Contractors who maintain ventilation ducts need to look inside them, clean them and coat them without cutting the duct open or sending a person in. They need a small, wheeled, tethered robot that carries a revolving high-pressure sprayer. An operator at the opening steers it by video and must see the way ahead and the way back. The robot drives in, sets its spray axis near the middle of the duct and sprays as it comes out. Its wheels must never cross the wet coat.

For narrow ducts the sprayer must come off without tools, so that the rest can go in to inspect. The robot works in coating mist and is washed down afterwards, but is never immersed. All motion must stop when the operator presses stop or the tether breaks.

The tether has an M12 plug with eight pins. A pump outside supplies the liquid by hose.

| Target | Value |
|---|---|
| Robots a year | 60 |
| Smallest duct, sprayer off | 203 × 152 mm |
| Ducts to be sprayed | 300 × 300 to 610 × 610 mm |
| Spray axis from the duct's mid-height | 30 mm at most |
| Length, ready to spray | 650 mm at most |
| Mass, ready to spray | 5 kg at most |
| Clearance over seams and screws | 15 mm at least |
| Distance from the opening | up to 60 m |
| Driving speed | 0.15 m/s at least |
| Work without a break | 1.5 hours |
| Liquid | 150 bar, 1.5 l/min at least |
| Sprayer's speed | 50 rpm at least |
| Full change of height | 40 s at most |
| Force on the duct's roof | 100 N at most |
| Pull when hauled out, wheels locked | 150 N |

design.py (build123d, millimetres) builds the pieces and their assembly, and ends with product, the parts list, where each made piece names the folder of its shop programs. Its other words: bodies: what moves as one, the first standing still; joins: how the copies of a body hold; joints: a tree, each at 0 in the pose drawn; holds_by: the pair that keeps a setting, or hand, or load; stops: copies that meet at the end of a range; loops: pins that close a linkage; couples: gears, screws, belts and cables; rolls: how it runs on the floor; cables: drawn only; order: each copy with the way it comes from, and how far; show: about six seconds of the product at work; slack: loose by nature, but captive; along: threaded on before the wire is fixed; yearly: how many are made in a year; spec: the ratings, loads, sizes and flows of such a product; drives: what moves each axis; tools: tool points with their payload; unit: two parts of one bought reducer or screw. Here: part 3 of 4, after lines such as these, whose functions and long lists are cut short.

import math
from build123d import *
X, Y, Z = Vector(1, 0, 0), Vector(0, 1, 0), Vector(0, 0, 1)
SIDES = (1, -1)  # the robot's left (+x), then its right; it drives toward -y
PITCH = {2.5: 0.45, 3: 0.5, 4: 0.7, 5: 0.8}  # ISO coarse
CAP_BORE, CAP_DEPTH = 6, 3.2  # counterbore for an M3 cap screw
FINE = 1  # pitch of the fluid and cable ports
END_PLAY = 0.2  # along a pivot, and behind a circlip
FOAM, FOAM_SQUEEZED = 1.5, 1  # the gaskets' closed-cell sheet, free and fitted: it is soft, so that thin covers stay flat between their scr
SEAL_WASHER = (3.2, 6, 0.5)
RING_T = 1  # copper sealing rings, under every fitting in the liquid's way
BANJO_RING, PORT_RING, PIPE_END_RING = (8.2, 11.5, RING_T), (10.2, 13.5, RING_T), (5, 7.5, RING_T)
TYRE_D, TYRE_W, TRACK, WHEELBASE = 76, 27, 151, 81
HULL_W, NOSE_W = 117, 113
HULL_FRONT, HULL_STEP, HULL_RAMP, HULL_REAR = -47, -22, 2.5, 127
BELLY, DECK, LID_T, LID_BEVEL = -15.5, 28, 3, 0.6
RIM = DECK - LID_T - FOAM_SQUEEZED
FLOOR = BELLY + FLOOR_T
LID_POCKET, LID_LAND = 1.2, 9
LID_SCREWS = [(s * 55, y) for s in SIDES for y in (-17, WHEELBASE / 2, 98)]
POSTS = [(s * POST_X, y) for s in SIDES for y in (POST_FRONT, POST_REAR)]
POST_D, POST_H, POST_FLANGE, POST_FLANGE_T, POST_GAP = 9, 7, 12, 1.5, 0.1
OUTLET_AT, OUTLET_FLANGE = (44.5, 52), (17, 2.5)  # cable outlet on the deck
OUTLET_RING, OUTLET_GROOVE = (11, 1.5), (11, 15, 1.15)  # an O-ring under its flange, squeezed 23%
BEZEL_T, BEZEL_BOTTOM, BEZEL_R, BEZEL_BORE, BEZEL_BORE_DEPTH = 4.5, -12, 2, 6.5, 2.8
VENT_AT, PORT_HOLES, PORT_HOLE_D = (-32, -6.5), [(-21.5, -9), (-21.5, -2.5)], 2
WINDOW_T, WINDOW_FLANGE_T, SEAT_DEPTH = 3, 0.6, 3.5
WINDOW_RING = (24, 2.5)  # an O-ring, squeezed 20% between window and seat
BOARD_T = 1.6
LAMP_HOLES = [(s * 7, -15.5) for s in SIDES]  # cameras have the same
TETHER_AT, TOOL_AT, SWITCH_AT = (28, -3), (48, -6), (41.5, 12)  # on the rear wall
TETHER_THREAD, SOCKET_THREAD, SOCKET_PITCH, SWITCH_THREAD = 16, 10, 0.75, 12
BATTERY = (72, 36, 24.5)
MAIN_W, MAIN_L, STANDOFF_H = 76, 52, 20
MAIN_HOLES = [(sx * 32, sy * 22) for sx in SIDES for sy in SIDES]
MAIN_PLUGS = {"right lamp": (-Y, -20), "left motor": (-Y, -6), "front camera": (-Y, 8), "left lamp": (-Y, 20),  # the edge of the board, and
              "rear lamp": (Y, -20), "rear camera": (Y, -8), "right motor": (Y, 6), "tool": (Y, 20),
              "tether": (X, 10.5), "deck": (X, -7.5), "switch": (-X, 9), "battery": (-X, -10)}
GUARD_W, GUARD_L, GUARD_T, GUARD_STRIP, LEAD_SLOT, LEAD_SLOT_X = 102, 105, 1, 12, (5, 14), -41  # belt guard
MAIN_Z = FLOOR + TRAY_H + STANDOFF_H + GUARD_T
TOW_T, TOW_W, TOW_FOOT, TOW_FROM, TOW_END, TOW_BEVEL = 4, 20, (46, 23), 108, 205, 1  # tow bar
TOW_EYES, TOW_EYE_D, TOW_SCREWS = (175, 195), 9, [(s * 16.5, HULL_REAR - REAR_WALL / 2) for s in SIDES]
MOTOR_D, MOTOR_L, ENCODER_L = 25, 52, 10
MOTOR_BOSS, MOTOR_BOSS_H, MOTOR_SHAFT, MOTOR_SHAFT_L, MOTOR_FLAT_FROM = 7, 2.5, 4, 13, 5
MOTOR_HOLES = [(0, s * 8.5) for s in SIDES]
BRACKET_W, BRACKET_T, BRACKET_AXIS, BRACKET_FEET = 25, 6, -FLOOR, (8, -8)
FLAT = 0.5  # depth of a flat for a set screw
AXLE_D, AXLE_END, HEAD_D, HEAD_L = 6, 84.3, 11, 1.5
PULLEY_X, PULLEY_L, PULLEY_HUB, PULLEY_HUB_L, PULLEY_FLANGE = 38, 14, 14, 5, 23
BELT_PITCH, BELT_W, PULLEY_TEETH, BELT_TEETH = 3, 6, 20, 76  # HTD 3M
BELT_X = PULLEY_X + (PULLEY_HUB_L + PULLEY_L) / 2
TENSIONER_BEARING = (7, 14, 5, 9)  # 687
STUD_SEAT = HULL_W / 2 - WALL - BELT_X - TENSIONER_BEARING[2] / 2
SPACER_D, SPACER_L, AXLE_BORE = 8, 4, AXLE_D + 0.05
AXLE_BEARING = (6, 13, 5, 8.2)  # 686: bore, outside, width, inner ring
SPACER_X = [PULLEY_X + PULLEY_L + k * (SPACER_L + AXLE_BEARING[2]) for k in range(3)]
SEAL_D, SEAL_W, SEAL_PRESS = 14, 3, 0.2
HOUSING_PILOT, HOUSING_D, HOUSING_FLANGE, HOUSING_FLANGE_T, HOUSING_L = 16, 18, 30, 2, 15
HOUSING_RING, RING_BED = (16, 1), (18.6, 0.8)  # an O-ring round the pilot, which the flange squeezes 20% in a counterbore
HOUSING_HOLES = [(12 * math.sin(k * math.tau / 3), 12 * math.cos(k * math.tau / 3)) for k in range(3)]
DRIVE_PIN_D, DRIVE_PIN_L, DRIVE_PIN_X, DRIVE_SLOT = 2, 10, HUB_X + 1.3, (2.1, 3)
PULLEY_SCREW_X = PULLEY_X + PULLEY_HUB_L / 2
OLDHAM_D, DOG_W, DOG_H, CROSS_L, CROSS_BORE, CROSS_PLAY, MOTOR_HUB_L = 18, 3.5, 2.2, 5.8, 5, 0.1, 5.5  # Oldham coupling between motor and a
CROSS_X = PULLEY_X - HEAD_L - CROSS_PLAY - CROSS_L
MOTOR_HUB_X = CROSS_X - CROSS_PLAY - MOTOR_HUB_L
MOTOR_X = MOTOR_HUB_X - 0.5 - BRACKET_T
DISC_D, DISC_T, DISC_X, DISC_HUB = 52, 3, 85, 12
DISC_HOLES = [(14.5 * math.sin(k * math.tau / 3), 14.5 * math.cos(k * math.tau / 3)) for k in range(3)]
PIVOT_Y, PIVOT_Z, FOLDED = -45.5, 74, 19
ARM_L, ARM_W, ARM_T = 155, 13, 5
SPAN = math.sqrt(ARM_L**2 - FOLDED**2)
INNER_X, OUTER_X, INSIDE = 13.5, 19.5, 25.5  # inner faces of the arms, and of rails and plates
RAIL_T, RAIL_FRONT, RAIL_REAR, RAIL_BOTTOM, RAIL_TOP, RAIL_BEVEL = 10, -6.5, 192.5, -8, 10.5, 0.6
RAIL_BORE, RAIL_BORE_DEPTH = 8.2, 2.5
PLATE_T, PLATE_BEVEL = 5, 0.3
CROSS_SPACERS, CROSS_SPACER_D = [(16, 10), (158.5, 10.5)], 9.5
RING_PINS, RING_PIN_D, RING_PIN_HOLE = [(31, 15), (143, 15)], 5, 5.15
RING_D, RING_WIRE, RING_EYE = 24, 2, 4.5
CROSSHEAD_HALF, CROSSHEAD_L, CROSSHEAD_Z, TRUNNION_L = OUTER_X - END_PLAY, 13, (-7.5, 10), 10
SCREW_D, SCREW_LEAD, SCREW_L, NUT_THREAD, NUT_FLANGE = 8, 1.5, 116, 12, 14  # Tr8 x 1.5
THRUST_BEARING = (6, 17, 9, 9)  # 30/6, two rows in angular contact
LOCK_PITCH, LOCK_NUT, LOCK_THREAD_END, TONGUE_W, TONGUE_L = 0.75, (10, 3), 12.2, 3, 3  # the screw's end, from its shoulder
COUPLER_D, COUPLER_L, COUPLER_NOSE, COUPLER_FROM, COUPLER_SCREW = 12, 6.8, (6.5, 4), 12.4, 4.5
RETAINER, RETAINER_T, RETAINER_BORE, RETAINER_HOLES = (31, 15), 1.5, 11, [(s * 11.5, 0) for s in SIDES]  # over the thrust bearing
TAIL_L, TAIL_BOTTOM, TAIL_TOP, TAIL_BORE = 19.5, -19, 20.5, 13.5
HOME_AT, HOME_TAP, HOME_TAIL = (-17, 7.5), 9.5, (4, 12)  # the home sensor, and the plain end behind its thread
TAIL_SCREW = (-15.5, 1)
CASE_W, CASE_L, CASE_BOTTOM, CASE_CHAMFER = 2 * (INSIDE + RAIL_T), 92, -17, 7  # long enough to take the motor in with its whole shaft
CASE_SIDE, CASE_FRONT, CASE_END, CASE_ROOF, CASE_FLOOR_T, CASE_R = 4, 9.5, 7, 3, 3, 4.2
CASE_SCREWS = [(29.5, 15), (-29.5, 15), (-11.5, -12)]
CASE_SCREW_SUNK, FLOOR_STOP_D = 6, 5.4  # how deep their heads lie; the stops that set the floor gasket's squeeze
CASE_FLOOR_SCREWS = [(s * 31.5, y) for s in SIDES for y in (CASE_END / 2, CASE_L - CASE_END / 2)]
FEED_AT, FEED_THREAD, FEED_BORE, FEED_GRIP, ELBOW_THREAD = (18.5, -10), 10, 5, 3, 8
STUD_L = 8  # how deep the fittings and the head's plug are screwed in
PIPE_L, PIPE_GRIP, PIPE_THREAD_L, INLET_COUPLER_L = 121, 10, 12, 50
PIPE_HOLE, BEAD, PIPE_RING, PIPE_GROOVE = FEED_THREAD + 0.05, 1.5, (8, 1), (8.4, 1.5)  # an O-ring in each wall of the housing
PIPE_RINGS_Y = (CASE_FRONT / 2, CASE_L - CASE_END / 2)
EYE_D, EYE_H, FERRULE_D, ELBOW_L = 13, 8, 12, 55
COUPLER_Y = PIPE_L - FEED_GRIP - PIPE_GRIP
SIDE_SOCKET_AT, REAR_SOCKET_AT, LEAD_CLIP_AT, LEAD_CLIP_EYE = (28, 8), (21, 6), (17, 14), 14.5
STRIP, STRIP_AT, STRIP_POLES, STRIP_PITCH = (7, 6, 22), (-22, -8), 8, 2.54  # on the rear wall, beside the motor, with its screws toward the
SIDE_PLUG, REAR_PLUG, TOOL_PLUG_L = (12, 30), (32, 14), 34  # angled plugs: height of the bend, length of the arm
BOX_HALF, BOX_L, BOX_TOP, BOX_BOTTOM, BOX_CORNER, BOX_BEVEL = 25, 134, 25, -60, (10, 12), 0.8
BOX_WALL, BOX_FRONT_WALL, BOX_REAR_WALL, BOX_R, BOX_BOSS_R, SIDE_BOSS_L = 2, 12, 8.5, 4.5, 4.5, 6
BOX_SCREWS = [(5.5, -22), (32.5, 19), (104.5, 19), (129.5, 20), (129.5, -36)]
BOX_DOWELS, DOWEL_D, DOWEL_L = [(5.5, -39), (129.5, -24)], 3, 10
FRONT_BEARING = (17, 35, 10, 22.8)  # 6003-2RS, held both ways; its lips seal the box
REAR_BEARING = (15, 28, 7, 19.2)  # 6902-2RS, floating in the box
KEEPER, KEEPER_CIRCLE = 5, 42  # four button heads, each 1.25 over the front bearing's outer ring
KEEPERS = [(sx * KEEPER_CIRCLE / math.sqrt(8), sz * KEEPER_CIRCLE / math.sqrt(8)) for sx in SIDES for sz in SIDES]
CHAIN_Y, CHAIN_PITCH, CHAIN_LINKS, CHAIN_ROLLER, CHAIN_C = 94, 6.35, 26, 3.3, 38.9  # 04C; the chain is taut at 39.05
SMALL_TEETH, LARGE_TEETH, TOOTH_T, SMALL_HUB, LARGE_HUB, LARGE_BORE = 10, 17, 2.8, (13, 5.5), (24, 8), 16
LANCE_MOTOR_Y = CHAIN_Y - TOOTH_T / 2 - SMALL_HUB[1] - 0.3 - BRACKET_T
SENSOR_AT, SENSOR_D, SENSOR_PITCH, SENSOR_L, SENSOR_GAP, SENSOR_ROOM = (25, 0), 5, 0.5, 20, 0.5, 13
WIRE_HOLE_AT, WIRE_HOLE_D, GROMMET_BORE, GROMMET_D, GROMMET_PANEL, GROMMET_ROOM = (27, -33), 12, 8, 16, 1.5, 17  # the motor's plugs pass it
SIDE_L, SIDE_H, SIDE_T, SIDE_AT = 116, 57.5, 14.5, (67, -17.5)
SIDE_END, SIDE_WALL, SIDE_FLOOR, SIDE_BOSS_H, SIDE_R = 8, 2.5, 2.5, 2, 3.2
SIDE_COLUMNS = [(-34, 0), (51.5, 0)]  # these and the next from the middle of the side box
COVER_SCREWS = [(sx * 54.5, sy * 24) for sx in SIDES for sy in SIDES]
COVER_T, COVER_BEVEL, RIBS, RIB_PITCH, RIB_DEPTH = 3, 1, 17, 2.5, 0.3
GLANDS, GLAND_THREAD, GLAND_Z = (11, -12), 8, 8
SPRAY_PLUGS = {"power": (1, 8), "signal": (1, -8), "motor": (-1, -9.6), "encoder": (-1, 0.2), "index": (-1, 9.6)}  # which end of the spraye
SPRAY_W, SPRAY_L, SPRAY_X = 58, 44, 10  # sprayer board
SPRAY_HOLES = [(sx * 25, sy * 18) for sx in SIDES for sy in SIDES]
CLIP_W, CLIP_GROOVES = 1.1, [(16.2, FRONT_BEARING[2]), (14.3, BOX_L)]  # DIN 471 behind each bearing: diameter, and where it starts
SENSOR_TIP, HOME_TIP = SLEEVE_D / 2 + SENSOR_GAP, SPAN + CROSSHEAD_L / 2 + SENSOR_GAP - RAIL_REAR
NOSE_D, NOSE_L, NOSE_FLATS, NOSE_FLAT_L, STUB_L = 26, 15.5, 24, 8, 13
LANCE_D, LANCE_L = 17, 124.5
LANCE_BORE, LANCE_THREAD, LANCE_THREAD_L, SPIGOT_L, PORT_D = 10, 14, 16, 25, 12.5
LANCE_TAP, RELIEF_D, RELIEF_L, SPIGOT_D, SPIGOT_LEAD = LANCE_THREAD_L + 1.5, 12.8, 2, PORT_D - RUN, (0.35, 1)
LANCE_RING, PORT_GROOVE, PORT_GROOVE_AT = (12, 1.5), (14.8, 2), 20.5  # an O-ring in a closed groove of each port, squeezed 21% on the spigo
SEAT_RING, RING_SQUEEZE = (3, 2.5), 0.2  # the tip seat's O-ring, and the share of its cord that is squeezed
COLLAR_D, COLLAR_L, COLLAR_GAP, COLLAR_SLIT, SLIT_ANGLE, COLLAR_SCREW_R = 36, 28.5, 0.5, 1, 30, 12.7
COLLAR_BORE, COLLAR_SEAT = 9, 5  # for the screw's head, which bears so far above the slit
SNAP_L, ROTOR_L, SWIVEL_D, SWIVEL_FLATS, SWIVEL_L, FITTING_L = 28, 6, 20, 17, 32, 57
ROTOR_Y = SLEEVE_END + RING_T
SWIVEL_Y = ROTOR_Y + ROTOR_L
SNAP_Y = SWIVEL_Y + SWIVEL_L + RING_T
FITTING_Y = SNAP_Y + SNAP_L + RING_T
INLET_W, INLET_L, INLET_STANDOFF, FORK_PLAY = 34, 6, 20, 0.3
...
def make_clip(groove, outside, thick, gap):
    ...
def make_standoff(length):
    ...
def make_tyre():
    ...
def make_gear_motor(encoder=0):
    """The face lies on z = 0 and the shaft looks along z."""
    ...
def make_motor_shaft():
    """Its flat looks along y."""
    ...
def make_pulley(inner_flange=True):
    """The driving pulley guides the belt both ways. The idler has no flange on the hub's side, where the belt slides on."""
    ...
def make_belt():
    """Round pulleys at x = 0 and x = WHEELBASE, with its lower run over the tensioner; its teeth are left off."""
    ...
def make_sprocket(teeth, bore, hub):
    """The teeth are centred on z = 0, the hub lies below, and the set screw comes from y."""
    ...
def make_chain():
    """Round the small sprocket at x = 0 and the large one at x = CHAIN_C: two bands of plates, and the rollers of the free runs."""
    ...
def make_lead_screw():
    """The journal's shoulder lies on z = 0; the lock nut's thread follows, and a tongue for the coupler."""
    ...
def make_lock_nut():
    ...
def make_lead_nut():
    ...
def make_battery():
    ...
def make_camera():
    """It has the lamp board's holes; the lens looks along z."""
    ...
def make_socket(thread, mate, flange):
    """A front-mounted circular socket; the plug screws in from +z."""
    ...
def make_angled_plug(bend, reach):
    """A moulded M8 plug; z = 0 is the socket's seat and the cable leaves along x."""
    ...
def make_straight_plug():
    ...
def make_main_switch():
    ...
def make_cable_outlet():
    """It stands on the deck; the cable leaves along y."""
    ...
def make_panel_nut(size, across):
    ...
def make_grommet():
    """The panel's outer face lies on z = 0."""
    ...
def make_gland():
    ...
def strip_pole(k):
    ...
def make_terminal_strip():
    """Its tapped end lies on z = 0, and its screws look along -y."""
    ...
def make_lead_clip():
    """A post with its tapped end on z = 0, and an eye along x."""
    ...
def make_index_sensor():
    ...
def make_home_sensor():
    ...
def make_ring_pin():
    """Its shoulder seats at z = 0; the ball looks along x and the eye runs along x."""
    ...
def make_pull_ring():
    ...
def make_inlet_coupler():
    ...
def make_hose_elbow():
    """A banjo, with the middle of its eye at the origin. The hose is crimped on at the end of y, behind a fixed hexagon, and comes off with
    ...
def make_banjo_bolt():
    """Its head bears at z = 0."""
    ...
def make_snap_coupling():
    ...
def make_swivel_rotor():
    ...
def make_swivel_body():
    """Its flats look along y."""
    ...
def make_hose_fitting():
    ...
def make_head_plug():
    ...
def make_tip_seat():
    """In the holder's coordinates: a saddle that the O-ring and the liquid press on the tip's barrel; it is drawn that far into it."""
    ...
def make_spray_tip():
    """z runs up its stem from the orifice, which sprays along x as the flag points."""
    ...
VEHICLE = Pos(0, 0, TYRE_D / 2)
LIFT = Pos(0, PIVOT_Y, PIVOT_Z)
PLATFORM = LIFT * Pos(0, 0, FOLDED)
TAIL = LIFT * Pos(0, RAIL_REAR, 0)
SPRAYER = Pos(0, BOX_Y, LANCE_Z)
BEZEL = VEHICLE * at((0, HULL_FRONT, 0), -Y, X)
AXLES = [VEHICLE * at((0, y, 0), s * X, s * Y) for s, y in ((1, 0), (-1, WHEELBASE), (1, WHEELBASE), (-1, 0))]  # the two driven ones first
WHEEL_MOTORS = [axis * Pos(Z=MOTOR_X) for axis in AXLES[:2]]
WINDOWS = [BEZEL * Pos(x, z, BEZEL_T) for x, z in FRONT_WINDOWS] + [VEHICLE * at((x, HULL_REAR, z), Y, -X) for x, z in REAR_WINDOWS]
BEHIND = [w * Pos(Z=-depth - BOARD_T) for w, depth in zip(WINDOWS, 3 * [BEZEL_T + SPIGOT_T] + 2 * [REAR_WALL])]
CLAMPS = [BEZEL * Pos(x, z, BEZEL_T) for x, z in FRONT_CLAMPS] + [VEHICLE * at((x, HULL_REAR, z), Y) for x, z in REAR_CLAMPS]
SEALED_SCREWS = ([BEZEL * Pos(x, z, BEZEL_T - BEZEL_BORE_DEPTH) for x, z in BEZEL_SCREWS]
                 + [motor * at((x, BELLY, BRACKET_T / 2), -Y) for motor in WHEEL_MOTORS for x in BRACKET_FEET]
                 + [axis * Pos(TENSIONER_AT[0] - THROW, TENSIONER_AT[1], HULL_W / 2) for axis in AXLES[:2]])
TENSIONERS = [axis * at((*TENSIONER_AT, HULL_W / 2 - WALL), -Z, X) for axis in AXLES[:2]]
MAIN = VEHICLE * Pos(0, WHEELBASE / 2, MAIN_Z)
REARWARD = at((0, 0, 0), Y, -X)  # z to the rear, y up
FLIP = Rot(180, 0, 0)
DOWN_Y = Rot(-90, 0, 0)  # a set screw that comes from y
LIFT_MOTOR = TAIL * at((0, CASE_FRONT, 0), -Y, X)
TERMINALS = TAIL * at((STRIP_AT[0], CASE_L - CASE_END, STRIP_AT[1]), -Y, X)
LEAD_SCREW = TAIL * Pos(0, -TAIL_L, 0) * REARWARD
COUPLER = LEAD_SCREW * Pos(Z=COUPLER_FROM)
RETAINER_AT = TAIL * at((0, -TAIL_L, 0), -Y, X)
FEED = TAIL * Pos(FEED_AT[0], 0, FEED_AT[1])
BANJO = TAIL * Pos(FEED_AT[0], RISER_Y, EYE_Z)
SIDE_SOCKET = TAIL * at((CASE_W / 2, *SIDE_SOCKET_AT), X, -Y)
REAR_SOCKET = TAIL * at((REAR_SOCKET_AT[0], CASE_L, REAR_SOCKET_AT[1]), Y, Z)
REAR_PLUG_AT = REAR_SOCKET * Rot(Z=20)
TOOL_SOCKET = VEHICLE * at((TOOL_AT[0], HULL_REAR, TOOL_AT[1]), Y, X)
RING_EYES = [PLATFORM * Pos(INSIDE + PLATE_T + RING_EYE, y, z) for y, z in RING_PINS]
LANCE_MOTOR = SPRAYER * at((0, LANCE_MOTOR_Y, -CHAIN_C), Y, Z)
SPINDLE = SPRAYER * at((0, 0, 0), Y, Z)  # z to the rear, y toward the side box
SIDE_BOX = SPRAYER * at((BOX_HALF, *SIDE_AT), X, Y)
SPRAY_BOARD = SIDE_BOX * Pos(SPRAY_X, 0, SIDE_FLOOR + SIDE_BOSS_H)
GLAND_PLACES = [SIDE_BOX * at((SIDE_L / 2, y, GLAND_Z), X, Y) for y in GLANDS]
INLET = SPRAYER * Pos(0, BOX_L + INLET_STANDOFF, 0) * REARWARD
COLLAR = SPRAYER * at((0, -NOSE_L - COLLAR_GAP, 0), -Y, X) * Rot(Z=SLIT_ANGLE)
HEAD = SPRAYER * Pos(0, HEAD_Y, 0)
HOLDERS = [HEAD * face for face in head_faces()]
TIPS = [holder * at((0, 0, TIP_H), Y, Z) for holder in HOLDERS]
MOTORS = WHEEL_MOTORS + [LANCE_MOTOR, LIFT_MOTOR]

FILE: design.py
def pair(datum, x, y=0, z=0, out=1):
    """A place on each side of the lift, with z looking outward (or inward)."""
    return [datum * at((s * x, y, z), s * out * X) for s in SIDES]


def arms(datum, x, rise):
    return [datum * at((s * (x + ARM_T / 2) - ARM_T / 2, 0, 0), X, (0, SPAN, rise)) for s in SIDES]


if __name__ == "__main__":
    def copies(shape, places):
        return [place * shape for place in places]

    def on(places, *spots):
        """Each of spots, given in the coordinates of each of places."""
        return [place * (spot if isinstance(spot, Location) else Pos(*spot)) for place in places for spot in spots]

    assembly = Compound(children=[
        VEHICLE * make_hull(),  # Hull-1
        VEHICLE * Pos(Z=RIM) * make_lid_gasket(),  # Lid gasket-1
        VEHICLE * Pos(Z=DECK - LID_T) * make_lid(),  # Lid-1
        *copies(make_button_screw(3, 10), on([VEHICLE], *[(x, y, DECK) for x, y in LID_SCREWS])),  # Lid screw
        VEHICLE * Pos(*OUTLET_AT, DECK) * make_cable_outlet(),  # Cable outlet-1
        VEHICLE * Pos(*OUTLET_AT, DECK + OUTLET_GROOVE[2] / 2) * make_o_ring(*OUTLET_RING),  # Outlet O-ring-1
        *copies(make_panel_nut(SOCKET_THREAD, 12), on([VEHICLE * Pos(*OUTLET_AT, DECK - LID_T + LID_POCKET), SIDE_SOCKET * Pos(Z=-CASE_SIDE),
                                                       REAR_SOCKET * Pos(Z=-CASE_END)], FLIP)),  # Panel nut
        BEZEL * make_bezel(),  # Bezel-1
        BEZEL * Pos(Z=-FOAM) * make_bezel_gasket(),  # Bezel gasket-1
        *copies(make_washer(*SEAL_WASHER), SEALED_SCREWS),  # Sealing washer
        *copies(make_cap_screw(3, 8), on(SEALED_SCREWS[:2], (0, 0, SEAL_WASHER[2]))),  # Bezel screw
        BEZEL * Pos(*VENT_AT, BEZEL_T) * make_button_screw(2.5, 6),  # Vent screw-1
        *copies(make_window(), on(WINDOWS, (0, 0, -SEAT_DEPTH))),  # Window
        *copies(make_o_ring(*WINDOW_RING), on(WINDOWS, (0, 0, (WINDOW_FLANGE_T - SEAT_DEPTH) / 2))),  # Window ring
        *copies(make_washer(3.2, 7, 0.5), CLAMPS),  # Window washer
        *copies(make_button_screw(3, 4), on(CLAMPS, (0, 0, 0.5))),  # Window screw
        *copies(make_camera(), BEHIND[0::3]),  # Camera
        *copies(make_lamp_board(), [BEHIND[k] for k in (1, 2, 4)]),  # Lamp board
        *copies(make_button_screw(2.5, 6), on(BEHIND, *[Pos(x, y) * FLIP for x, y in LAMP_HOLES])),  # Lamp screw
        VEHICLE * at((TETHER_AT[0], HULL_REAR, TETHER_AT[1]), Y) * make_socket(TETHER_THREAD, 12, 18),  # Tether socket-1
        TOOL_SOCKET * make_socket(SOCKET_THREAD, 8, 13),  # Tool socket-1
        REAR_SOCKET * make_socket(SOCKET_THREAD, 8, 13),  # Power socket-1
        SIDE_SOCKET * make_socket(SOCKET_THREAD, 8, 13),  # Lift socket-1
        TOOL_SOCKET * make_straight_plug(),  # Tool plug-1
        SIDE_SOCKET * make_angled_plug(*SIDE_PLUG),  # Side plug-1
        REAR_PLUG_AT * make_angled_plug(*REAR_PLUG),  # Rear plug-1
        VEHICLE * at((SWITCH_AT[0], HULL_REAR, SWITCH_AT[1]), Y) * make_main_switch(),  # Main switch-1
        VEHICLE * Pos(0, WHEELBASE / 2, FLOOR) * make_battery(),  # Battery-1
        VEHICLE * Pos(0, WHEELBASE / 2, FLOOR + BATTERY[2]) * make_battery_pad(),  # Battery pad-1
        *copies(make_standoff(STANDOFF_H), on([MAIN], *[(x, y, -STANDOFF_H - GUARD_T) for x, y in MAIN_HOLES])),  # Board standoff
        MAIN * Pos(Z=-GUARD_T) * make_belt_guard(),  # Belt guard-1
        MAIN * make_main_board(),  # Main board-1
        *copies(make_button_screw(3, 8), on([MAIN], *[(x, y, BOARD_T) for x, y in MAIN_HOLES])),  # Board screw
        *copies(make_gear_motor(), WHEEL_MOTORS),  # Wheel motor
        *copies(make_motor_shaft(), WHEEL_MOTORS),  # Wheel motor shaft
        *copies(make_motor_bracket(), MOTORS[:3]),  # Motor bracket
        *copies(make_cap_screw(3, 6), on(MOTORS[:3], *[(x, y, BRACKET_T - CAP_DEPTH) for x, y in MOTOR_HOLES])),  # Motor screw
        *copies(make_button_screw(3, 8), on(SEALED_SCREWS[2:6], (0, 0, SEAL_WASHER[2]))),  # Belly screw
        VEHICLE * Pos(Z=BELLY - TOW_T) * make_tow_bar(),  # Tow bar-1
        *copies(make_sunk_screw(4, 10), on([VEHICLE], *[Pos(x, y, BELLY - TOW_T) * FLIP for x, y in TOW_SCREWS])),  # Tow bar screw
        *copies(make_axle_housing(), on(AXLES, (0, 0, HULL_W / 2))),  # Axle housing
        *copies(make_o_ring(*HOUSING_RING), on(AXLES, (0, 0, (HULL_W - RING_BED[1]) / 2))),  # Housing O-ring
        *copies(make_button_screw(3, 6), on(AXLES, *[(x, y, HULL_W / 2 + HOUSING_FLANGE_T) for x, y in HOUSING_HOLES])),  # Housing screw
        *copies(make_outer_ring(AXLE_BEARING), on(AXLES, *[(0, 0, x + SPACER_L) for x in SPACER_X[:2]])),  # Axle bearing outer
        *copies(make_inner_ring(AXLE_BEARING), on(AXLES, *[(0, 0, x + SPACER_L) for x in SPACER_X[:2]])),  # Axle bearing inner
        *copies(make_lip_seal(), on(AXLES, (0, 0, HULL_W / 2 + HOUSING_L - SEAL_W - 0.2))),  # Axle seal
        *copies(make_axle_spacer(), on(AXLES, *[(0, 0, x) for x in SPACER_X])),  # Axle spacer
        *copies(make_drive_axle(), on(AXLES[:2], (0, 0, PULLEY_X))),  # Drive axle
        *copies(make_idler_axle(), on(AXLES[2:], (0, 0, PULLEY_X))),  # Idler axle
        *copies(make_cross_disc(), on(AXLES[:2], (0, 0, CROSS_X))),  # Cross disc
        *copies(make_motor_hub(), on(AXLES[:2], (0, 0, MOTOR_HUB_X))),  # Motor hub
        *copies(make_set_screw(3, 6), on(AXLES[:2], Pos(0, MOTOR_SHAFT / 2 - FLAT + 6, MOTOR_HUB_X + MOTOR_HUB_L / 2) * DOWN_Y)),  # Axle set screw
        *copies(make_pulley(), on(AXLES[:2], (0, 0, PULLEY_X))),  # Pulley
        *copies(make_pulley(inner_flange=False), on(AXLES[2:], (0, 0, PULLEY_X))),  # Idler pulley
        *copies(make_set_screw(3, 4), on(AXLES, Pos(0, AXLE_D / 2 - FLAT + 4, PULLEY_SCREW_X) * DOWN_Y)),  # Pulley set screw
        *copies(make_belt(), on(AXLES[:2], (0, 0, BELT_X))),  # Belt
        *copies(make_tensioner_stud(), TENSIONERS),  # Tensioner stud
        *copies(make_outer_ring(TENSIONER_BEARING), on(TENSIONERS, (0, 0, STUD_SEAT))),  # Tensioner bearing outer
        *copies(make_inner_ring(TENSIONER_BEARING), on(TENSIONERS, (0, 0, STUD_SEAT))),  # Tensioner bearing inner
        *copies(make_button_screw(3, 12), on(SEALED_SCREWS[6:], (0, 0, SEAL_WASHER[2]))),  # Tensioner screw
        *copies(make_spring_pin(DRIVE_PIN_D, DRIVE_PIN_L), on(AXLES, at((0, -DRIVE_PIN_L / 2, DRIVE_PIN_X), Y))),  # Drive pin
        *copies(make_wheel_disc(), on(AXLES, (0, 0, DISC_X))),  # Wheel disc
        *copies(make_rim(), on(AXLES, (0, 0, TRACK / 2))),  # Rim
        *copies(make_tyre(), on(AXLES, (0, 0, TRACK / 2))),  # Tyre
        *copies(make_sunk_screw(3, 10), on(AXLES, *[(x, y, DISC_X) for x, y in DISC_HOLES])),  # Disc screw
        *copies(make_washer(3.2, 9, 0.8), on(AXLES, (0, 0, DISC_X))),  # Wheel washer
        *copies(make_button_screw(3, 6), on(AXLES, (0, 0, DISC_X + 0.8))),  # Wheel screw
        *copies(make_deck_post(), on([VEHICLE], *[(x, y, DECK) for x, y in POSTS])),  # Deck post
        *copies(make_button_screw(3, 20), on([VEHICLE], *[(x, y, DECK + POST_H + POST_FLANGE_T) for x, y in POSTS])),  # Post screw
        LIFT * Pos(INSIDE) * make_left_rail(),  # Left rail-1
        LIFT * Pos(-INSIDE) * make_right_rail(),  # Right rail-1
        *copies(make_button_screw(4, 12), pair(LIFT, INSIDE + RAIL_T - RAIL_BORE_DEPTH)),  # Pivot screw
        *copies(make_button_screw(4, 16), pair(TAIL, INSIDE + RAIL_T - RAIL_BORE_DEPTH, *TAIL_SCREW)),  # Tail screw
        *copies(make_pivot_shaft(), on([LIFT, PLATFORM], at((0, 0, 0), X))),  # Pivot shaft
        *copies(make_side_sleeve(), pair(LIFT, INSIDE - END_PLAY / 2, out=-1)),  # Side sleeve
        *copies(make_inner_arm(), arms(LIFT, INNER_X, FOLDED)),  # Inner arm
        *copies(make_outer_arm(), arms(PLATFORM, OUTER_X, -FOLDED)),  # Outer arm
        LIFT * at((-INNER_X, 0, 0), X) * make_lower_roller(),  # Lower roller-1
        PLATFORM * at((-OUTER_X, 0, 0), X) * make_upper_roller(),  # Upper roller-1
        *copies(make_long_bush(), pair(LIFT, INNER_X + ARM_T, out=-1) + pair(PLATFORM, OUTER_X + ARM_T, out=-1)),  # Long bush
        *copies(make_short_bush(), pair(LIFT, OUTER_X, SPAN / 2, FOLDED / 2) + pair(LIFT, OUTER_X + ARM_T, SPAN, out=-1)),  # Short bush
        LIFT * at((0, SPAN / 2, FOLDED / 2), X) * make_centre_bar(),  # Centre bar-1
        PLATFORM * at((0, SPAN, 0), X) * make_slide_bar(),  # Slide bar-1
        LIFT * Pos(0, SPAN, 0) * make_crosshead(),  # Crosshead-1
        *copies(make_trunnion(), pair(LIFT, CROSSHEAD_HALF - TRUNNION_L, SPAN)),  # Trunnion
        LIFT * Pos(0, SPAN + CROSSHEAD_L / 2, 0) * REARWARD * make_lead_nut(),  # Lead nut-1
        LEAD_SCREW * make_lead_screw(),  # Lead screw-1
        LEAD_SCREW * make_outer_ring(THRUST_BEARING),  # Thrust bearing outer-1
        LEAD_SCREW * make_inner_ring(THRUST_BEARING),  # Thrust bearing inner-1
        LEAD_SCREW * Pos(Z=THRUST_BEARING[2]) * make_lock_nut(),  # Lock nut-1
        RETAINER_AT * make_bearing_retainer(),  # Bearing retainer-1
        *copies(make_button_screw(3, 6), on([RETAINER_AT], *[(x, y, RETAINER_T) for x, y in RETAINER_HOLES])),  # Retainer screw
        COUPLER * make_coupler(),  # Coupler-1
        COUPLER * Pos(0, MOTOR_SHAFT / 2 - FLAT + 4, COUPLER_SCREW) * DOWN_Y * make_set_screw(3, 4),  # Coupler set screw-1
        TAIL * make_tail_block(),  # Tail block-1
        TAIL * at((HOME_AT[0], HOME_TIP, HOME_AT[1]), Y) * make_home_sensor(),  # Home sensor-1
        RETAINER_AT * Pos(*HOME_AT) * make_panel_nut(SENSOR_D, 7),  # Sensor nut-2
        TAIL * at((0, FOAM - FOAM_SQUEEZED, 0), -Y, X) * make_tail_gasket(),  # Tail gasket-1
        TAIL * make_lift_housing(),  # Lift housing-1
        *copies(make_cap_screw(3, 20), on([TAIL], *[at((x, CASE_SCREW_SUNK - TAIL_L, z), -Y) for x, z in CASE_SCREWS])),  # Lift housing screw
        TAIL * Pos(Z=CASE_BOTTOM - CASE_FLOOR_T) * make_housing_floor(),  # Housing floor-1
        TAIL * Pos(Z=CASE_BOTTOM - FOAM_SQUEEZED) * make_floor_gasket(),  # Floor gasket-1
        *copies(make_sunk_screw(3, 10), on([TAIL], *[Pos(x, y, CASE_BOTTOM - CASE_FLOOR_T) * FLIP for x, y in CASE_FLOOR_SCREWS])),  # Floor screw
        LIFT_MOTOR * make_gear_motor(ENCODER_L),  # Lift motor-1
        LIFT_MOTOR * make_motor_shaft(),  # Lift motor shaft-1
        *copies(make_cap_screw(3, 10), on([LIFT_MOTOR], *[(x, y, CASE_FRONT - CAP_DEPTH) for x, y in MOTOR_HOLES])),  # Lift motor screw
        TERMINALS * make_terminal_strip(),  # Terminal strip-1
        TERMINALS * Pos(Z=-CASE_END) * FLIP * make_sunk_screw(3, 12),  # Strip screw-1
        TAIL * at((CASE_W / 2 - CASE_SIDE, *LEAD_CLIP_AT), -X, Y) * make_lead_clip(),  # Lead clip-1
        TAIL * at((CASE_W / 2, *LEAD_CLIP_AT), X) * make_sunk_screw(3, 8),  # Clip screw-1
        FEED * make_feed_riser(),  # Feed riser-1
        FEED * at((0, -FEED_GRIP, 0), Y) * make_feed_pipe(),  # Feed pipe-1
        *copies(make_o_ring(*PIPE_RING), [FEED * at((0, y, 0), Y) for y in PIPE_RINGS_Y]),  # Pipe O-ring
        FEED * at((0, PIPE_L - FEED_GRIP, 0), Y) * make_washer(*PIPE_END_RING),  # Pipe end ring-1
        FEED * Pos(Y=COUPLER_Y) * REARWARD * make_inlet_coupler(),  # Inlet coupler-1
        BANJO * make_hose_elbow(),  # Hose elbow-1
        *copies(make_washer(*BANJO_RING), on([BANJO], (0, 0, -EYE_H / 2 - RING_T), (0, 0, EYE_H / 2))),  # Banjo ring
        BANJO * Pos(Z=EYE_H / 2 + RING_T) * make_banjo_bolt(),  # Banjo bolt-1
        PLATFORM * Pos(INSIDE) * make_left_plate(),  # Left plate-1
        PLATFORM * Pos(-INSIDE) * make_right_plate(),  # Right plate-1
        *copies(make_cross_spacer(), on([PLATFORM], *[at((0, y, z), X) for y, z in CROSS_SPACERS])),  # Cross spacer
        *copies(make_button_screw(4, 10), [p for y, z in [(0, 0), *CROSS_SPACERS] for p in pair(PLATFORM, INSIDE + PLATE_T, y, z)]),  # Plate screw
        *copies(make_ring_pin(), on([PLATFORM], *[at((INSIDE + PLATE_T, y, z), X, Y) for y, z in RING_PINS])),  # Ring pin
        *copies(make_pull_ring(), on(RING_EYES, at((0, 0, (RING_WIRE - RING_D) / 2 + 0.1), X))),  # Pull ring
        SPRAYER * make_left_box_half(),  # Left box half-1
        SPRAYER * make_right_box_half(),  # Right box half-1
        *copies(make_dowel(DOWEL_D, DOWEL_L), on([SPRAYER], *[at((-DOWEL_L / 2, y, z), X) for y, z in BOX_DOWELS])),  # Box dowel
        *copies(make_cap_screw(3, 30), on([SPRAYER], *[at((BOX_HALF - CAP_DEPTH, y, z), X) for y, z in BOX_SCREWS])),  # Box screw
        *copies(make_button_screw(KEEPER, 8), on([SPRAYER], *[at((x, 0, z), -Y) for x, z in KEEPERS])),  # Keeper screw
        SPINDLE * make_outer_ring(FRONT_BEARING),  # Front bearing outer-1
        SPINDLE * make_inner_ring(FRONT_BEARING),  # Front bearing inner-1
        SPINDLE * Pos(Z=BOX_L - REAR_BEARING[2]) * make_outer_ring(REAR_BEARING),  # Rear bearing outer-1
        SPINDLE * Pos(Z=BOX_L - REAR_BEARING[2]) * make_inner_ring(REAR_BEARING),  # Rear bearing inner-1
        SPINDLE * make_sleeve(),  # Sleeve-1
        SPINDLE * Pos(Z=CLIP_GROOVES[0][1] + 0.05) * make_clip(CLIP_GROOVES[0][0], 20.8, 1, 2),  # Front circlip-1
        SPINDLE * Pos(Z=CLIP_GROOVES[1][1] + 0.05) * make_clip(CLIP_GROOVES[1][0], 18.6, 1, 2),  # Sleeve circlip-1
        SPINDLE * Pos(Z=CHAIN_Y) * make_sprocket(LARGE_TEETH, LARGE_BORE, LARGE_HUB),  # Large sprocket-1
        SPINDLE * Pos(-CHAIN_C, 0, CHAIN_Y) * make_sprocket(SMALL_TEETH, MOTOR_SHAFT, SMALL_HUB),  # Small sprocket-1
        *copies(make_set_screw(3, 5), [SPINDLE * Pos(x, d / 2 - FLAT + 5, CHAIN_Y - (TOOTH_T + hub[1]) / 2) * DOWN_Y
                                       for x, d, hub in ((0, LARGE_BORE, LARGE_HUB), (-CHAIN_C, MOTOR_SHAFT, SMALL_HUB))]),  # Sprocket set screw
        SPINDLE * Pos(-CHAIN_C, 0, CHAIN_Y) * make_chain(),  # Chain-1
        LANCE_MOTOR * make_gear_motor(ENCODER_L),  # Lance motor-1
        LANCE_MOTOR * make_motor_shaft(),  # Lance motor shaft-1
        *copies(make_cap_screw(3, 12), on([LANCE_MOTOR], *[at((x, 5.5 - BOX_HALF, BRACKET_T / 2), -Y) for x in BRACKET_FEET])),  # Bracket screw
        SPRAYER * at((SENSOR_TIP, *SENSOR_AT), X) * make_index_sensor(),  # Index sensor-1
        SPRAYER * at((BOX_HALF, *SENSOR_AT), X) * make_panel_nut(SENSOR_D, 7),  # Sensor nut-1
        SPRAYER * at((BOX_HALF - BOX_WALL + GROMMET_PANEL, *WIRE_HOLE_AT), X) * make_grommet(),  # Grommet-1
        SIDE_BOX * make_side_box(),  # Side box-1
        *copies(make_side_gasket(), on([SIDE_BOX], (0, 0, FOAM_SQUEEZED - FOAM), (0, 0, SIDE_T - FOAM_SQUEEZED))),  # Side gasket
        SPRAY_BOARD * make_sprayer_board(),  # Sprayer board-1
        *copies(make_button_screw(2.5, 5), on([SPRAY_BOARD], *[(x, y, BOARD_T) for x, y in SPRAY_HOLES])),  # Sprayer board screw
        *copies(make_gland(), GLAND_PLACES),  # Gland
        SIDE_BOX * Pos(Z=SIDE_T) * make_side_cover(),  # Side cover-1
        *copies(make_button_screw(2.5, 8), on([SIDE_BOX], *[(x, y, SIDE_T + COVER_T) for x, y in COVER_SCREWS])),  # Cover screw
        *copies(make_sunk_screw(4, 25), on([SIDE_BOX], *[(x, y, SIDE_T + COVER_T) for x, y in SIDE_COLUMNS])),  # Side box screw
        SPINDLE * Pos(Z=ROTOR_Y) * make_swivel_rotor(),  # Swivel rotor-1
        SPINDLE * Pos(Z=SWIVEL_Y) * make_swivel_body(),  # Swivel body-1
        SPINDLE * Pos(Z=SNAP_Y) * make_snap_coupling(),  # Snap coupling-1
        SPINDLE * Pos(Z=FITTING_Y) * make_hose_fitting(),  # Hose fitting-1
        *copies(make_washer(*PORT_RING), [SPINDLE * Pos(Z=y - RING_T) for y in (ROTOR_Y, SNAP_Y, FITTING_Y)]),  # Port ring

        *copies(make_standoff(INLET_STANDOFF), on([INLET], *[(x, y, -INLET_STANDOFF) for x, y in INLET_HOLES])),  # Inlet standoff
        INLET * make_inlet_block(),  # Inlet block-1
        *copies(make_cap_screw(3, 12), on([INLET], *[(x, y, INLET_L) for x, y in INLET_HOLES])),  # Inlet screw
        COLLAR * make_collar(),  # Collar-1
        COLLAR * Pos(COLLAR_SCREW_R, COLLAR_SEAT, COLLAR_L / 2) * DOWN_Y * make_cap_screw(5, 12),  # Collar screw-1
        SPINDLE * Pos(Z=-NOSE_L - STUB_L - LANCE_L / 2) * make_lance(),  # Lance-1
        *copies(make_o_ring(*LANCE_RING), on([SPINDLE * Pos(Z=-NOSE_L - STUB_L - LANCE_L / 2)], *[(0, 0, s * (LANCE_L / 2 + PORT_GROOVE_AT + PORT_GROOVE[1] / 2)) for s in SIDES])),  # Lance O-ring
        HEAD * make_head(),  # Head-1
        HEAD * at((0, 0, 0), -Y) * make_head_plug(),  # Head plug-1
        *copies(make_tip_holder(), HOLDERS),  # Tip holder
        *copies(make_cap_screw(3, 8), on(HOLDERS, *[(x, y, HOLDER_FLANGE_T) for x, y in HOLDER_HOLES])),  # Holder screw
        *copies(make_o_ring(*SEAT_RING), on(HOLDERS, (0, 0, (SEAT_FOOT - SEAT_FLOOR) / 2))),  # Seat O-ring
        *copies(make_dowel(*STOP_PIN), on(HOLDERS, at((0, STOP_PIN_Y, TIP_H - STOP_PIN_R), Y))),  # Stop pin
        *copies(make_tip_seat(), HOLDERS),  # Tip seat
        *copies(make_spray_tip(), TIPS),  # Spray tip
        *copies(make_clip(5, 11, 0.7, 4.1), on(TIPS, (0, 0, -HOLDER_D / 2 - 0.78))),  # Tip clip
    ])


# ---------------------------------------------------------------- product

ALUMINIUM, STAINLESS, ACETAL = "aluminium 6061-T6", "stainless steel 303", "acetal (POM)"
BLACK, DARK, BLUE, BRIGHT = "#1b1b1d anodised aluminium", "#3a3a3a anodised aluminium", "#1736b8 anodised aluminium", "stainless steel"
RUSTLESS_RACE = "stainless steel 440C"  # for the sealed bearings that face the mist
YELLOW = "#f4e43a plastic"
POWER_PINS, BUS_PINS, LIFT_PINS = "M8 A, 4 pins, 30 V, 3 A", "M8 B, 5 pins, 30 V, 3 A", "M8 A, 8 pins, 30 V, 1.5 A"  # no plug enters another's socket


def made(material, finish, *names, **more):
    return {name: {"folder": name.lower().replace(" ", "_"), "material": material, "finish": finish, **more} for name in names}


def standard(title, *names, finish=BRIGHT, **more):
    return {name: {"bought": title, "finish": finish, **more} for name in names}


def unit(title, material, finish, grams, *threads, **more):
    return {"bought": title, "material": material, "finish": finish, "grams": grams, **({"threads": list(threads)} if threads else {}), **more}


def thread(male, d, pitch, start, end):
    """start and end are points, or heights on the z axis."""
    start, end = [p if isinstance(p, tuple) else (0, 0, p) for p in (start, end)]
    return {"male": male, "d": d, "pitch": pitch, "from": start, "to": end}


def gear_motor(name, title, grams):
    taps = [thread(False, 3, PITCH[3], (x, y, 0), (x, y, -5)) for x, y in MOTOR_HOLES]
    return {name: unit(title, "steel and zinc", "grey zinc steel", grams, *taps), name + " shaft": unit(title, "steel C45", "steel", 2)}


def bearing(name, title, material, *grams):
    return {f"{name} {ring}": unit(title, material, "steel", mass) for ring, mass in zip(("outer", "inner"), grams)}


def hub_thread(bore, outside, z):
    return thread(False, 3, PITCH[3], (0, bore / 2, z), (0, outside / 2, z))


def all_of(name, count, first=1):
    return [f"{name}-{k}" for k in range(first, first + count)]


def share(name, each, k):
    """The copies of a piece that belong to the k-th axle, window or holder."""
    return all_of(name, each, each * k + 1)


def point(place, *spot):
    return list((place * Pos(*spot)).position)


def way(place, direction):
    return list((place * Pos(direction)).position - place.position)


def put(copies, direction=None, travel=0, **more):
    step = {"put": [copies] if isinstance(copies, str) else copies, **more}
    return {**step, "from": list(direction), "travel": travel} if direction else step


def path(copies, *moves):
    return put(copies, path=[list(move) for move in moves])


def group(name, *steps):
    return {"group": name, "steps": list(steps)}


def axle_name(k):
    return f"Drive axle-{k + 1}" if k < 2 else f"Idler axle-{k - 1}"


def pulley_name(k):
    return f"Pulley-{k + 1}" if k < 2 else f"Idler pulley-{k - 1}"


def wheel_body(k):
    singles = [f"{name}-{k + 1}" for name in ("Pulley set screw", "Drive pin", "Wheel disc", "Rim", "Tyre", "Wheel washer", "Wheel screw")]
    driven = [f"Wheel motor shaft-{k + 1}", f"Motor hub-{k + 1}", f"Axle set screw-{k + 1}", f"Cross disc-{k + 1}"] if k < 2 else []
    return [axle_name(k), pulley_name(k), *singles, *driven, *share("Axle spacer", 3, k), *share("Axle bearing inner", 2, k), *share("Disc screw", 3, k)]


def axle_housing_steps(k):
    out, spacers = Vector(way(AXLES[k], Z)), share("Axle spacer", 3, k)
    inner, outer = [[f"Axle bearing {ring}-{2 * k + n}" for ring in ("outer", "inner")] for n in (1, 2)]
    return [group(f"axle housing {k + 1}", put(f"Axle housing-{k + 1}"), put(outer, out, 15), put(spacers[1], -out, 20), put(inner, -out, 12), put(f"Axle seal-{k + 1}", out, 10),
                  put(f"Housing O-ring-{k + 1}", -out, 8)),
            put(f"@axle housing {k + 1}", out, 15), put(share("Housing screw", 3, k), out, 25)]


def axle_steps(k):
    out, spacers, n = Vector(way(AXLES[k], Z)), share("Axle spacer", 3, k), k + 1
    return [group(f"axle {n}", put(axle_name(k)), put(pulley_name(k), out, 50), put(f"Pulley set screw-{n}", Z, 15), put(spacers[0], out, 35)),
            path(f"@axle {n}", -50 * out, 50 * Z), put(spacers[2], out, 20), put(f"Drive pin-{n}", Z, 40)]


def belt_steps(k):
    """The endless belt goes over the driving pulley's flange, through the floor's relief, and then slides on to the idler. The tensioner lies loose until then, which leaves 6 mm of slack."""
    out, n = SIDES[k] * X, k + 1
    return [group(f"tensioner {n}", put(f"Tensioner stud-{n}"), put([f"Tensioner bearing {ring}-{n}" for ring in ("outer", "inner")], -out, 10)),
            put(f"@tensioner {n}", Z, 45), put(f"Belt-{n}", in_place="wound"), put(f"Sealing washer-{n + 6}", out, 10), put(f"Tensioner screw-{n}", out, 20)]


def motor_steps(k, name, out):
    return [put([f"{name}", f"{name.replace('-', ' shaft-')}"]), put(f"Motor bracket-{k + 1}", out, 20), put(share("Motor screw", 2, k), out, 20)]


def wheel_drive_steps(k):
    out, n = SIDES[k] * X, k + 1
    return [group(f"wheel drive {n}", *motor_steps(k, f"Wheel motor-{n}", out), put(f"Motor hub-{n}", out, 12), put(f"Axle set screw-{n}", Z, 12), put(f"Cross disc-{n}", out, 8)),
            put(f"@wheel drive {n}", Z, 45)]


def wheel_steps(k):
    out, n = Vector(way(AXLES[k], Z)), k + 1
    return [group(f"wheel {n}", put(f"Rim-{n}"), put(f"Tyre-{n}", out, 30), put(f"Wheel disc-{n}", out, 20), put(share("Disc screw", 3, k), out, 15)),
            put(f"@wheel {n}", out, 30), put(f"Wheel washer-{n}", out, 10), put(f"Wheel screw-{n}", out, 15)]


def holder_steps(k):
    out, up, n = Vector(way(HOLDERS[k], Z)), Vector(way(TIPS[k], Z)), k + 1
    return [put(f"Seat O-ring-{n}", out, 10), put(f"Tip seat-{n}", out, 10), group(f"holder {n}", put(f"Tip holder-{n}"), put(f"Stop pin-{n}", up, 10)),
            put(f"@holder {n}", out, 15), put(share("Holder screw", 2, k), out, 25), put(f"Spray tip-{n}", up, 30), put(f"Tip clip-{n}", -out, 6)]


def both(first, second, travel):
    """Steps for a left and a right copy, each from its own side."""
    return [put(first, X, travel), put(second, -X, travel)]


def cable(d, finish, *stations):
    """A station: body, the place that it is measured from, a point and the cable's direction there."""
    return {"d": d, "finish": finish, "through": [[body, point(place, *spot), way(place, Vector(direction).normalized())] for body, place, spot, direction in stations]}


def lead(d, finish, body, place, *stations):
    return cable(d, finish, *[(body, place, spot, direction) for spot, direction in stations])


def main_plug(name, shift=0):
    """The station at which a lead enters its plug on the main board."""
    edge, along = MAIN_PLUGS[name]
    spot = (edge.X * MAIN_W / 2, WHEELBASE / 2 + along + shift) if edge.X else (along + shift, WHEELBASE / 2 + edge.Y * MAIN_L / 2)
    return (*spot, MAIN_Z + BOARD_T + 2.4), -edge


def spray_plug(name, shift=0):
    end, along = SPRAY_PLUGS[name]
    return (SPRAY_X + end * SPRAY_W / 2, along + shift, SIDE_FLOOR + SIDE_BOSS_H + BOARD_T + 2.4), -end * X


def strip_entry(pole, side):
    """The station at which a lead enters the terminal strip, from the motor's side (1) or the wall's (-1)."""
    return (STRIP_AT[0] + side * STRIP[0] / 2, CASE_L - CASE_END - strip_pole(pole), STRIP_AT[1]), -side * X


def wheel_motor_leads(k, name):
    s, axle_y, tail = SIDES[k], k * WHEELBASE, MOTOR_L + 1 - MOTOR_X
    return [lead(WIRE_D, colour, "frame", VEHICLE, ((-s * tail, axle_y + pole * s * 9, 1), Z), ((-s * (tail - 3), axle_y + pole * s * 6, 13.5), (s, -0.3 * pole * s, 1)),
                 ((-s * (17 - 2 * pole), axle_y + s * (1 + 3 * pole), 18.5), s * X), main_plug(name, -s * pole)) for pole, colour in POLES]


WORLD = Pos()
LANCE_MOTOR_END, LANCE_MOTOR_Z = LANCE_MOTOR_Y - MOTOR_L - ENCODER_L - SIDE_AT[0], -CHAIN_C - SIDE_AT[1]  # from the middle of the side box
WIRE_X, WIRE_Y = WIRE_HOLE_AT[0] - SIDE_AT[0], WIRE_HOLE_AT[1] - SIDE_AT[1]
LIFT_MOTOR_END = CASE_FRONT + MOTOR_L + ENCODER_L
WIRE_D, FLAT_D, POLES, GREY = 1.3, 1.4, ((1, "red rubber"), (-1, "black rubber")), "grey rubber"  # single wires, and ribbon cables by their thickness
YELLOW_CABLE = "#f4e43a rubber"
PORT_STUD = thread(True, FEED_THREAD, FINE, 0, -STUD_L - RING_T)

product = {
    "name": "Duct crawler with scissor lift and rotating sprayer",
    "yearly": 60,
    "pieces": {
        **made(ALUMINIUM, BLACK, "Hull", "Lid", "Bezel", "Axle housing", "Left rail", "Right rail", "Crosshead", "Left box half", "Right box half",
               "Side cover", "Inlet block", "Tow bar"),
        **made(ALUMINIUM, BLACK, "Tail block", threads=[thread(False, SENSOR_D, SENSOR_PITCH, (HOME_AT[0], -TAIL_L, HOME_AT[1]), (HOME_AT[0], HOME_TAP - TAIL_L, HOME_AT[1]))]),
        **made(ALUMINIUM, BLACK, "Head", threads=[thread(False, LANCE_THREAD, FINE, (0, HEAD_LENGTH, 0), (0, HEAD_LENGTH - LANCE_TAP, 0))]),
        **made(ALUMINIUM, DARK, "Wheel disc", "Lower roller", "Upper roller", "Cross spacer", "Side box"),
        **made(ALUMINIUM, BLUE, "Left plate", "Right plate", "Inner arm", "Outer arm"),
        **made(ALUMINIUM, "aluminium", "Motor bracket", "Motor hub", "Housing floor"),
        **made(STAINLESS, BRIGHT, "Drive axle", "Idler axle", "Axle spacer", "Deck post", "Pivot shaft", "Centre bar", "Coupler", "Collar", "Tip holder", "Tensioner stud"),
        **made(STAINLESS, BRIGHT, "Sleeve", threads=[thread(False, LANCE_THREAD, FINE, -NOSE_L - STUB_L, LANCE_TAP - NOSE_L - STUB_L)]),
        **made("stainless steel 304", BRIGHT, "Lance", threads=[thread(True, LANCE_THREAD, FINE, s * (LANCE_L / 2 + RELIEF_L), s * (LANCE_L / 2 + LANCE_THREAD_L)) for s in SIDES]),
        **made("stainless steel 304", BRIGHT, "Bearing retainer"),
        **made("stainless steel 316", BRIGHT, "Feed riser"),
        **made("stainless steel 316", BRIGHT, "Feed pipe", threads=[thread(True, FEED_THREAD, FINE, PIPE_L, PIPE_L - PIPE_THREAD_L)]),
        **made("brass C360", "brass", "Slide bar", "Trunnion"),
        **made(ACETAL, "black plastic", "Long bush", "Short bush", "Side sleeve", "Cross disc"),
        **made(ACETAL, "white plastic", "Lift housing"),
        **made("PA6", "black plastic", "Rim"),
        **made("PC", "clear", "Window", "Belt guard"),
        **made("foam", "black foam", "Lid gasket", "Bezel gasket", "Tail gasket", "Side gasket"),
        **made("foam", "white foam", "Floor gasket"),
        **made("foam", "grey foam", "Battery pad"),
        **made("FR4", "#0f9a62 plastic", "Main board", "Lamp board", "Sprayer board"),
        **standard("ISO7380 M2.5x5", "Sprayer board screw"),
        **standard("ISO7380 M2.5x6", "Lamp screw", "Vent screw"),
        **standard("ISO7380 M2.5x8", "Cover screw"),
        **standard("ISO7380 M3x4", "Window screw"),
        **standard("ISO7380 M3x6", "Housing screw", "Wheel screw", "Retainer screw"),
        **standard("ISO7380 M3x8", "Belly screw", "Board screw"),
        **standard("ISO7380 M3x10", "Lid screw"),
        **standard("ISO7380 M3x12", "Tensioner screw"),
        **standard("ISO7380 M3x20", "Post screw"),
        **standard("ISO7380 M4x10", "Plate screw"),
        **standard("ISO7380 M4x12", "Pivot screw"),
        **standard("ISO7380 M4x16", "Tail screw"),
        **standard("ISO7380 M5x8", "Keeper screw"),
        **standard("ISO4762 M3x6", "Motor screw"),
        **standard("ISO4762 M3x8", "Bezel screw", "Holder screw"),
        **standard("ISO4762 M3x10", "Lift motor screw"),
        **standard("ISO4762 M3x12", "Bracket screw", "Inlet screw"),
        **standard("ISO4762 M3x20", "Lift housing screw"),
        **standard("ISO4762 M3x30", "Box screw"),
        **standard("ISO4762 M5x12", "Collar screw"),
        **standard("ISO10642 M3x8", "Clip screw"),
        **standard("ISO10642 M3x10", "Disc screw", "Floor screw"),
        **standard("ISO10642 M3x12", "Strip screw"),
        **standard("ISO10642 M4x10", "Tow bar screw"),
        **standard("ISO10642 M4x25", "Side box screw"),
        **standard("ISO4026 M3x4", "Pulley set screw", "Coupler set screw"),
        **standard("ISO4026 M3x5", "Sprocket set screw"),
        **standard("ISO4026 M3x6", "Axle set screw"),
        **standard("ISO4035 M6x0.75", "Lock nut"),
        **standard("ISO7089 M3", "Window washer"),
        **standard("ISO2338 2x6", "Stop pin"),
        **standard("ISO2338 3x10", "Box dowel"),
        **standard("DIN6799 5", "Tip clip"),
        **standard("BEARING 686", "Axle bearing outer", "Axle bearing inner", finish="steel"),
        **standard("BEARING 6003", "Front bearing outer", "Front bearing inner", material=RUSTLESS_RACE),
        **standard("BEARING 6902", "Rear bearing outer", "Rear bearing inner", material=RUSTLESS_RACE),
        **bearing("Thrust bearing", "double-row angular contact ball bearing 30/6-2RS, stainless, 6 x 17 x 9, 1.1 kN static", RUSTLESS_RACE, 7, 3),
        **bearing("Tensioner bearing", "ball bearing 687-2RS, 7 x 14 x 5", "bearing steel 100Cr6", 2, 1),
        "Lance O-ring": {"bought": "ORING 12x1.5", "material": "rubber FKM, 90 Shore A", "finish": "black rubber"},
        "Seat O-ring": {"bought": "ORING 3x2.5", "material": "rubber FKM", "finish": "black rubber"},
        "Window ring": {"bought": "ORING 24x2.5", "material": "silicone", "finish": "#f08a3c rubber"},
        "Housing O-ring": {"bought": "ORING 16x1", "material": "rubber NBR", "finish": "black rubber"},
        "Outlet O-ring": {"bought": "ORING 11x1.5", "material": "rubber NBR", "finish": "black rubber"},
        "Pipe O-ring": {"bought": "ORING 8x1", "material": "rubber NBR", "finish": "black rubber"},
        "Banjo ring": unit("flat sealing ring DIN 7603 8 x 11.5 x 1, copper, for M8", "copper, annealed", "copper", 0.46),
        "Port ring": unit("flat sealing ring DIN 7603 10 x 13.5 x 1, copper, for M10", "copper, annealed", "copper", 0.55),
        "Pipe end ring": unit("flat sealing ring DIN 7603 5 x 7.5 x 1, copper", "copper, annealed", "copper", 0.22),
        "Sealing washer": unit("sealing washer M3, 3.2 x 6 x 0.5", "aluminium 1050-H14", "aluminium", 0.03),
        "Drive pin": unit("slotted spring pin ISO 8752 2 x 10, heavy duty, 2.82 kN", "spring steel", "black steel", 0.15, flexible=True),
        "Grommet": unit("rubber grommet for a 12 mm hole, 12 x 8, 1.5 mm panel", "rubber", "black rubber", 0.9, flexible=True),
        "Wheel washer": unit("large washer ISO 7093 M3, stainless", "stainless steel 304", BRIGHT, 0.35),
        "Front circlip": unit("external circlip DIN 471 17 x 1", "spring steel", "black steel", 0.8, flexible=True),
        "Sleeve circlip": unit("external circlip DIN 471 15 x 1", "spring steel", "black steel", 0.7, flexible=True),
        "Axle seal": unit("rotary shaft seal 8 x 14 x 3, NBR", "rubber NBR", "black rubber", 0.6),
        "Tyre": unit("studded 2.2 inch model tyre 76 x 27 with foam liner", "rubber NR", "#4a4945 rubber", 30),
        **gear_motor("Wheel motor", "planetary gear motor 25 mm, 12 V, 100:1, 50 rpm, 0.5 N m, 0.6 A", 95),
        **gear_motor("Lift motor", "planetary gear motor 25 mm, 12 V, 50:1, 115 rpm, 0.3 N m, 0.6 A, encoder", 100),
        **gear_motor("Lance motor", "planetary gear motor 25 mm, 12 V, 50:1, 115 rpm, 0.3 N m, 0.6 A, encoder", 100),
        **{name: unit(f"timing pulley HTD 3M, 20 teeth, 6 mm belt, bore 6, {flanges}", "aluminium 6061", "aluminium", grams, hub_thread(AXLE_D, PULLEY_HUB, PULLEY_SCREW_X - PULLEY_X))
           for name, flanges, grams in (("Pulley", "two flanges", 8), ("Idler pulley", "one flange", 7.5))},
        "Belt": unit(f"timing belt HTD 3M, 6 wide, endless, {BELT_TEETH * BELT_PITCH} long, {BELT_TEETH} teeth", "rubber", "black rubber", 3, flexible=True),
        "Large sprocket": unit("sprocket 04C, 17 teeth, bore 16", "steel C45", "black steel", 28, hub_thread(LARGE_BORE, LARGE_HUB[0], -(TOOTH_T + LARGE_HUB[1]) / 2)),
        "Small sprocket": unit("sprocket 04C, 10 teeth, bore 4", "steel C45", "black steel", 11, hub_thread(MOTOR_SHAFT, SMALL_HUB[0], -(TOOTH_T + SMALL_HUB[1]) / 2)),
        "Chain": unit(f"roller chain 04C-1, simplex, {CHAIN_LINKS} pitches with connecting link", "steel", "grey steel", 23),
        "Lead screw": unit("lead screw Tr8 x 1.5 with machined end and bronze nut", "stainless steel 304", BRIGHT, 39, thread(True, THRUST_BEARING[0], LOCK_PITCH, THRUST_BEARING[2], LOCK_THREAD_END)),
        "Lead nut": unit("lead screw Tr8 x 1.5 with machined end and bronze nut", "phosphor bronze", "bronze", 9, thread(True, NUT_THREAD, FINE, 0, -CROSSHEAD_L)),
        "Battery": unit("lithium-ion battery pack 3S 11.1 V 2.2 Ah with protection board and thermistor", "lithium-ion cells", "blue plastic", 145),
        "Camera": unit("colour board camera 1/4 inch CCD, NTSC, 12 V 1 W, with lens", "plastic and glass", "#15151a plastic", 14),
        "Main switch": unit("sealed latching push switch 12 mm, 24 V 5 A", "stainless steel 304", BRIGHT, 8, thread(True, SWITCH_THREAD, FINE, 0, -11)),
        "Tether socket": unit("screw-in socket M12, 8 pins, M16 x 1.5 body with seal, IP67, 30 V, 2 A", "brass, nickel plated", "nickel", 14,
                              thread(True, TETHER_THREAD, 1.5, 0, -10), thread(False, 12, FINE, 3, -4)),
        **{name: unit(f"screw-in socket {pins}, M10 x 0.75 body with seal, IP67", "brass, nickel plated", "nickel", 6,
                      thread(True, SOCKET_THREAD, SOCKET_PITCH, 0, -10), thread(False, 8, FINE, 3, -4))
           for name, pins in (("Tool socket", BUS_PINS), ("Power socket", POWER_PINS), ("Lift socket", LIFT_PINS))},
        **{name: unit(f"moulded cable plug {pins}, {form}", "TPU and brass", YELLOW, 7, thread(True, 8, FINE, 3, -3.5))
           for name, pins, form in (("Tool plug", BUS_PINS, "straight"), ("Side plug", LIFT_PINS, "low angled"), ("Rear plug", POWER_PINS, "angled"))},
        "Cable outlet": unit("low angled cable outlet M10, grooved flange, moulded on its cable, IP67", "PA6", "black plastic", 2.3, thread(True, SOCKET_THREAD, SOCKET_PITCH, 0, -7)),
        "Panel nut": unit("panel nut M10 x 0.75", "brass, nickel plated", "nickel", 1, thread(False, SOCKET_THREAD, SOCKET_PITCH, 0, 2.5)),
        "Gland": unit("cable gland M8 x 1 for 3 to 5 mm cable", "PA6", "black plastic", 2, thread(True, GLAND_THREAD, FINE, 0, -6)),
        "Terminal strip": unit("miniature terminal strip, 8 poles at 2.54 mm, 6 A, with M3 insert", "PA6", "grey plastic", 3, thread(False, 3, PITCH[3], 0, 6)),
        "Lead clip": unit("stand-off cable clip, nylon, tapped M3", "PA6", "white plastic", 0.5, thread(False, 3, PITCH[3], 0, 6)),
        **{name: unit(f"inductive proximity sensor M5 x 0.5, {length} long, 12 V 0.1 W, NPN open collector, IP67, range 1.2 mm on all metals", "stainless steel 304", BRIGHT, 3,
                      thread(True, SENSOR_D, SENSOR_PITCH, 0, SENSOR_L)) for name, length in (("Index sensor", SENSOR_L), ("Home sensor", SENSOR_L + HOME_TAIL[1]))},
        "Sensor nut": unit("lock nut M5 x 0.5", "brass, nickel plated", "nickel", 0.5, thread(False, SENSOR_D, SENSOR_PITCH, 0, 2.5)),
        "Board standoff": unit("hexagon standoff M3 x 20, male and female", "aluminium 6061", "aluminium", 1.3,
                               thread(True, 3, PITCH[3], 0, -5), thread(False, 3, PITCH[3], STANDOFF_H, STANDOFF_H - 8)),
        "Inlet standoff": unit("hexagon standoff M3 x 20, male and female", "aluminium 6061", BLACK, 1.3,
                               thread(True, 3, PITCH[3], 0, -5), thread(False, 3, PITCH[3], INLET_STANDOFF, INLET_STANDOFF - 8)),
        "Ring pin": unit("detent pin 5 x 61 with ring, stainless", "stainless steel 304", BRIGHT, 12),
        "Pull ring": unit("detent pin 5 x 61 with ring, stainless", "stainless steel 304", BRIGHT, 1.7),
        "Inlet coupler": unit("quick coupler M10 x 1 with shut-off valve, 250 bar", "brass", "brass", 55, thread(False, FEED_THREAD, FINE, 0, PIPE_GRIP + RING_T)),
        "Hose elbow": unit("crimped banjo hose fitting for an M8 bolt, 250 bar", "stainless steel 316", BRIGHT, 27),
        "Banjo bolt": unit("banjo bolt M8 x 1 with low socket head, 250 bar", "stainless steel 316", BRIGHT, 8,
                           thread(True, ELBOW_THREAD, FINE, -RING_T - EYE_H, -2 * RING_T - EYE_H - STUD_L)),
        "Hose fitting": unit("crimped hose fitting M10 x 1, 250 bar", "stainless steel 316", BRIGHT, 26, PORT_STUD),
        "Snap coupling": unit("snap coupling M10 x 1, 250 bar", "stainless steel 316", BRIGHT, 30, PORT_STUD, thread(False, FEED_THREAD, FINE, SNAP_L, SNAP_L - STUD_L - 1)),
        "Swivel rotor": unit("rotary union M10 x 1 with PTFE seals, 250 bar", "stainless steel 316", BRIGHT, 17, PORT_STUD),
        "Swivel body": unit("rotary union M10 x 1 with PTFE seals, 250 bar", "stainless steel 316", BRIGHT, 50, thread(False, FEED_THREAD, FINE, SWIVEL_L, SWIVEL_L - STUD_L - 1)),
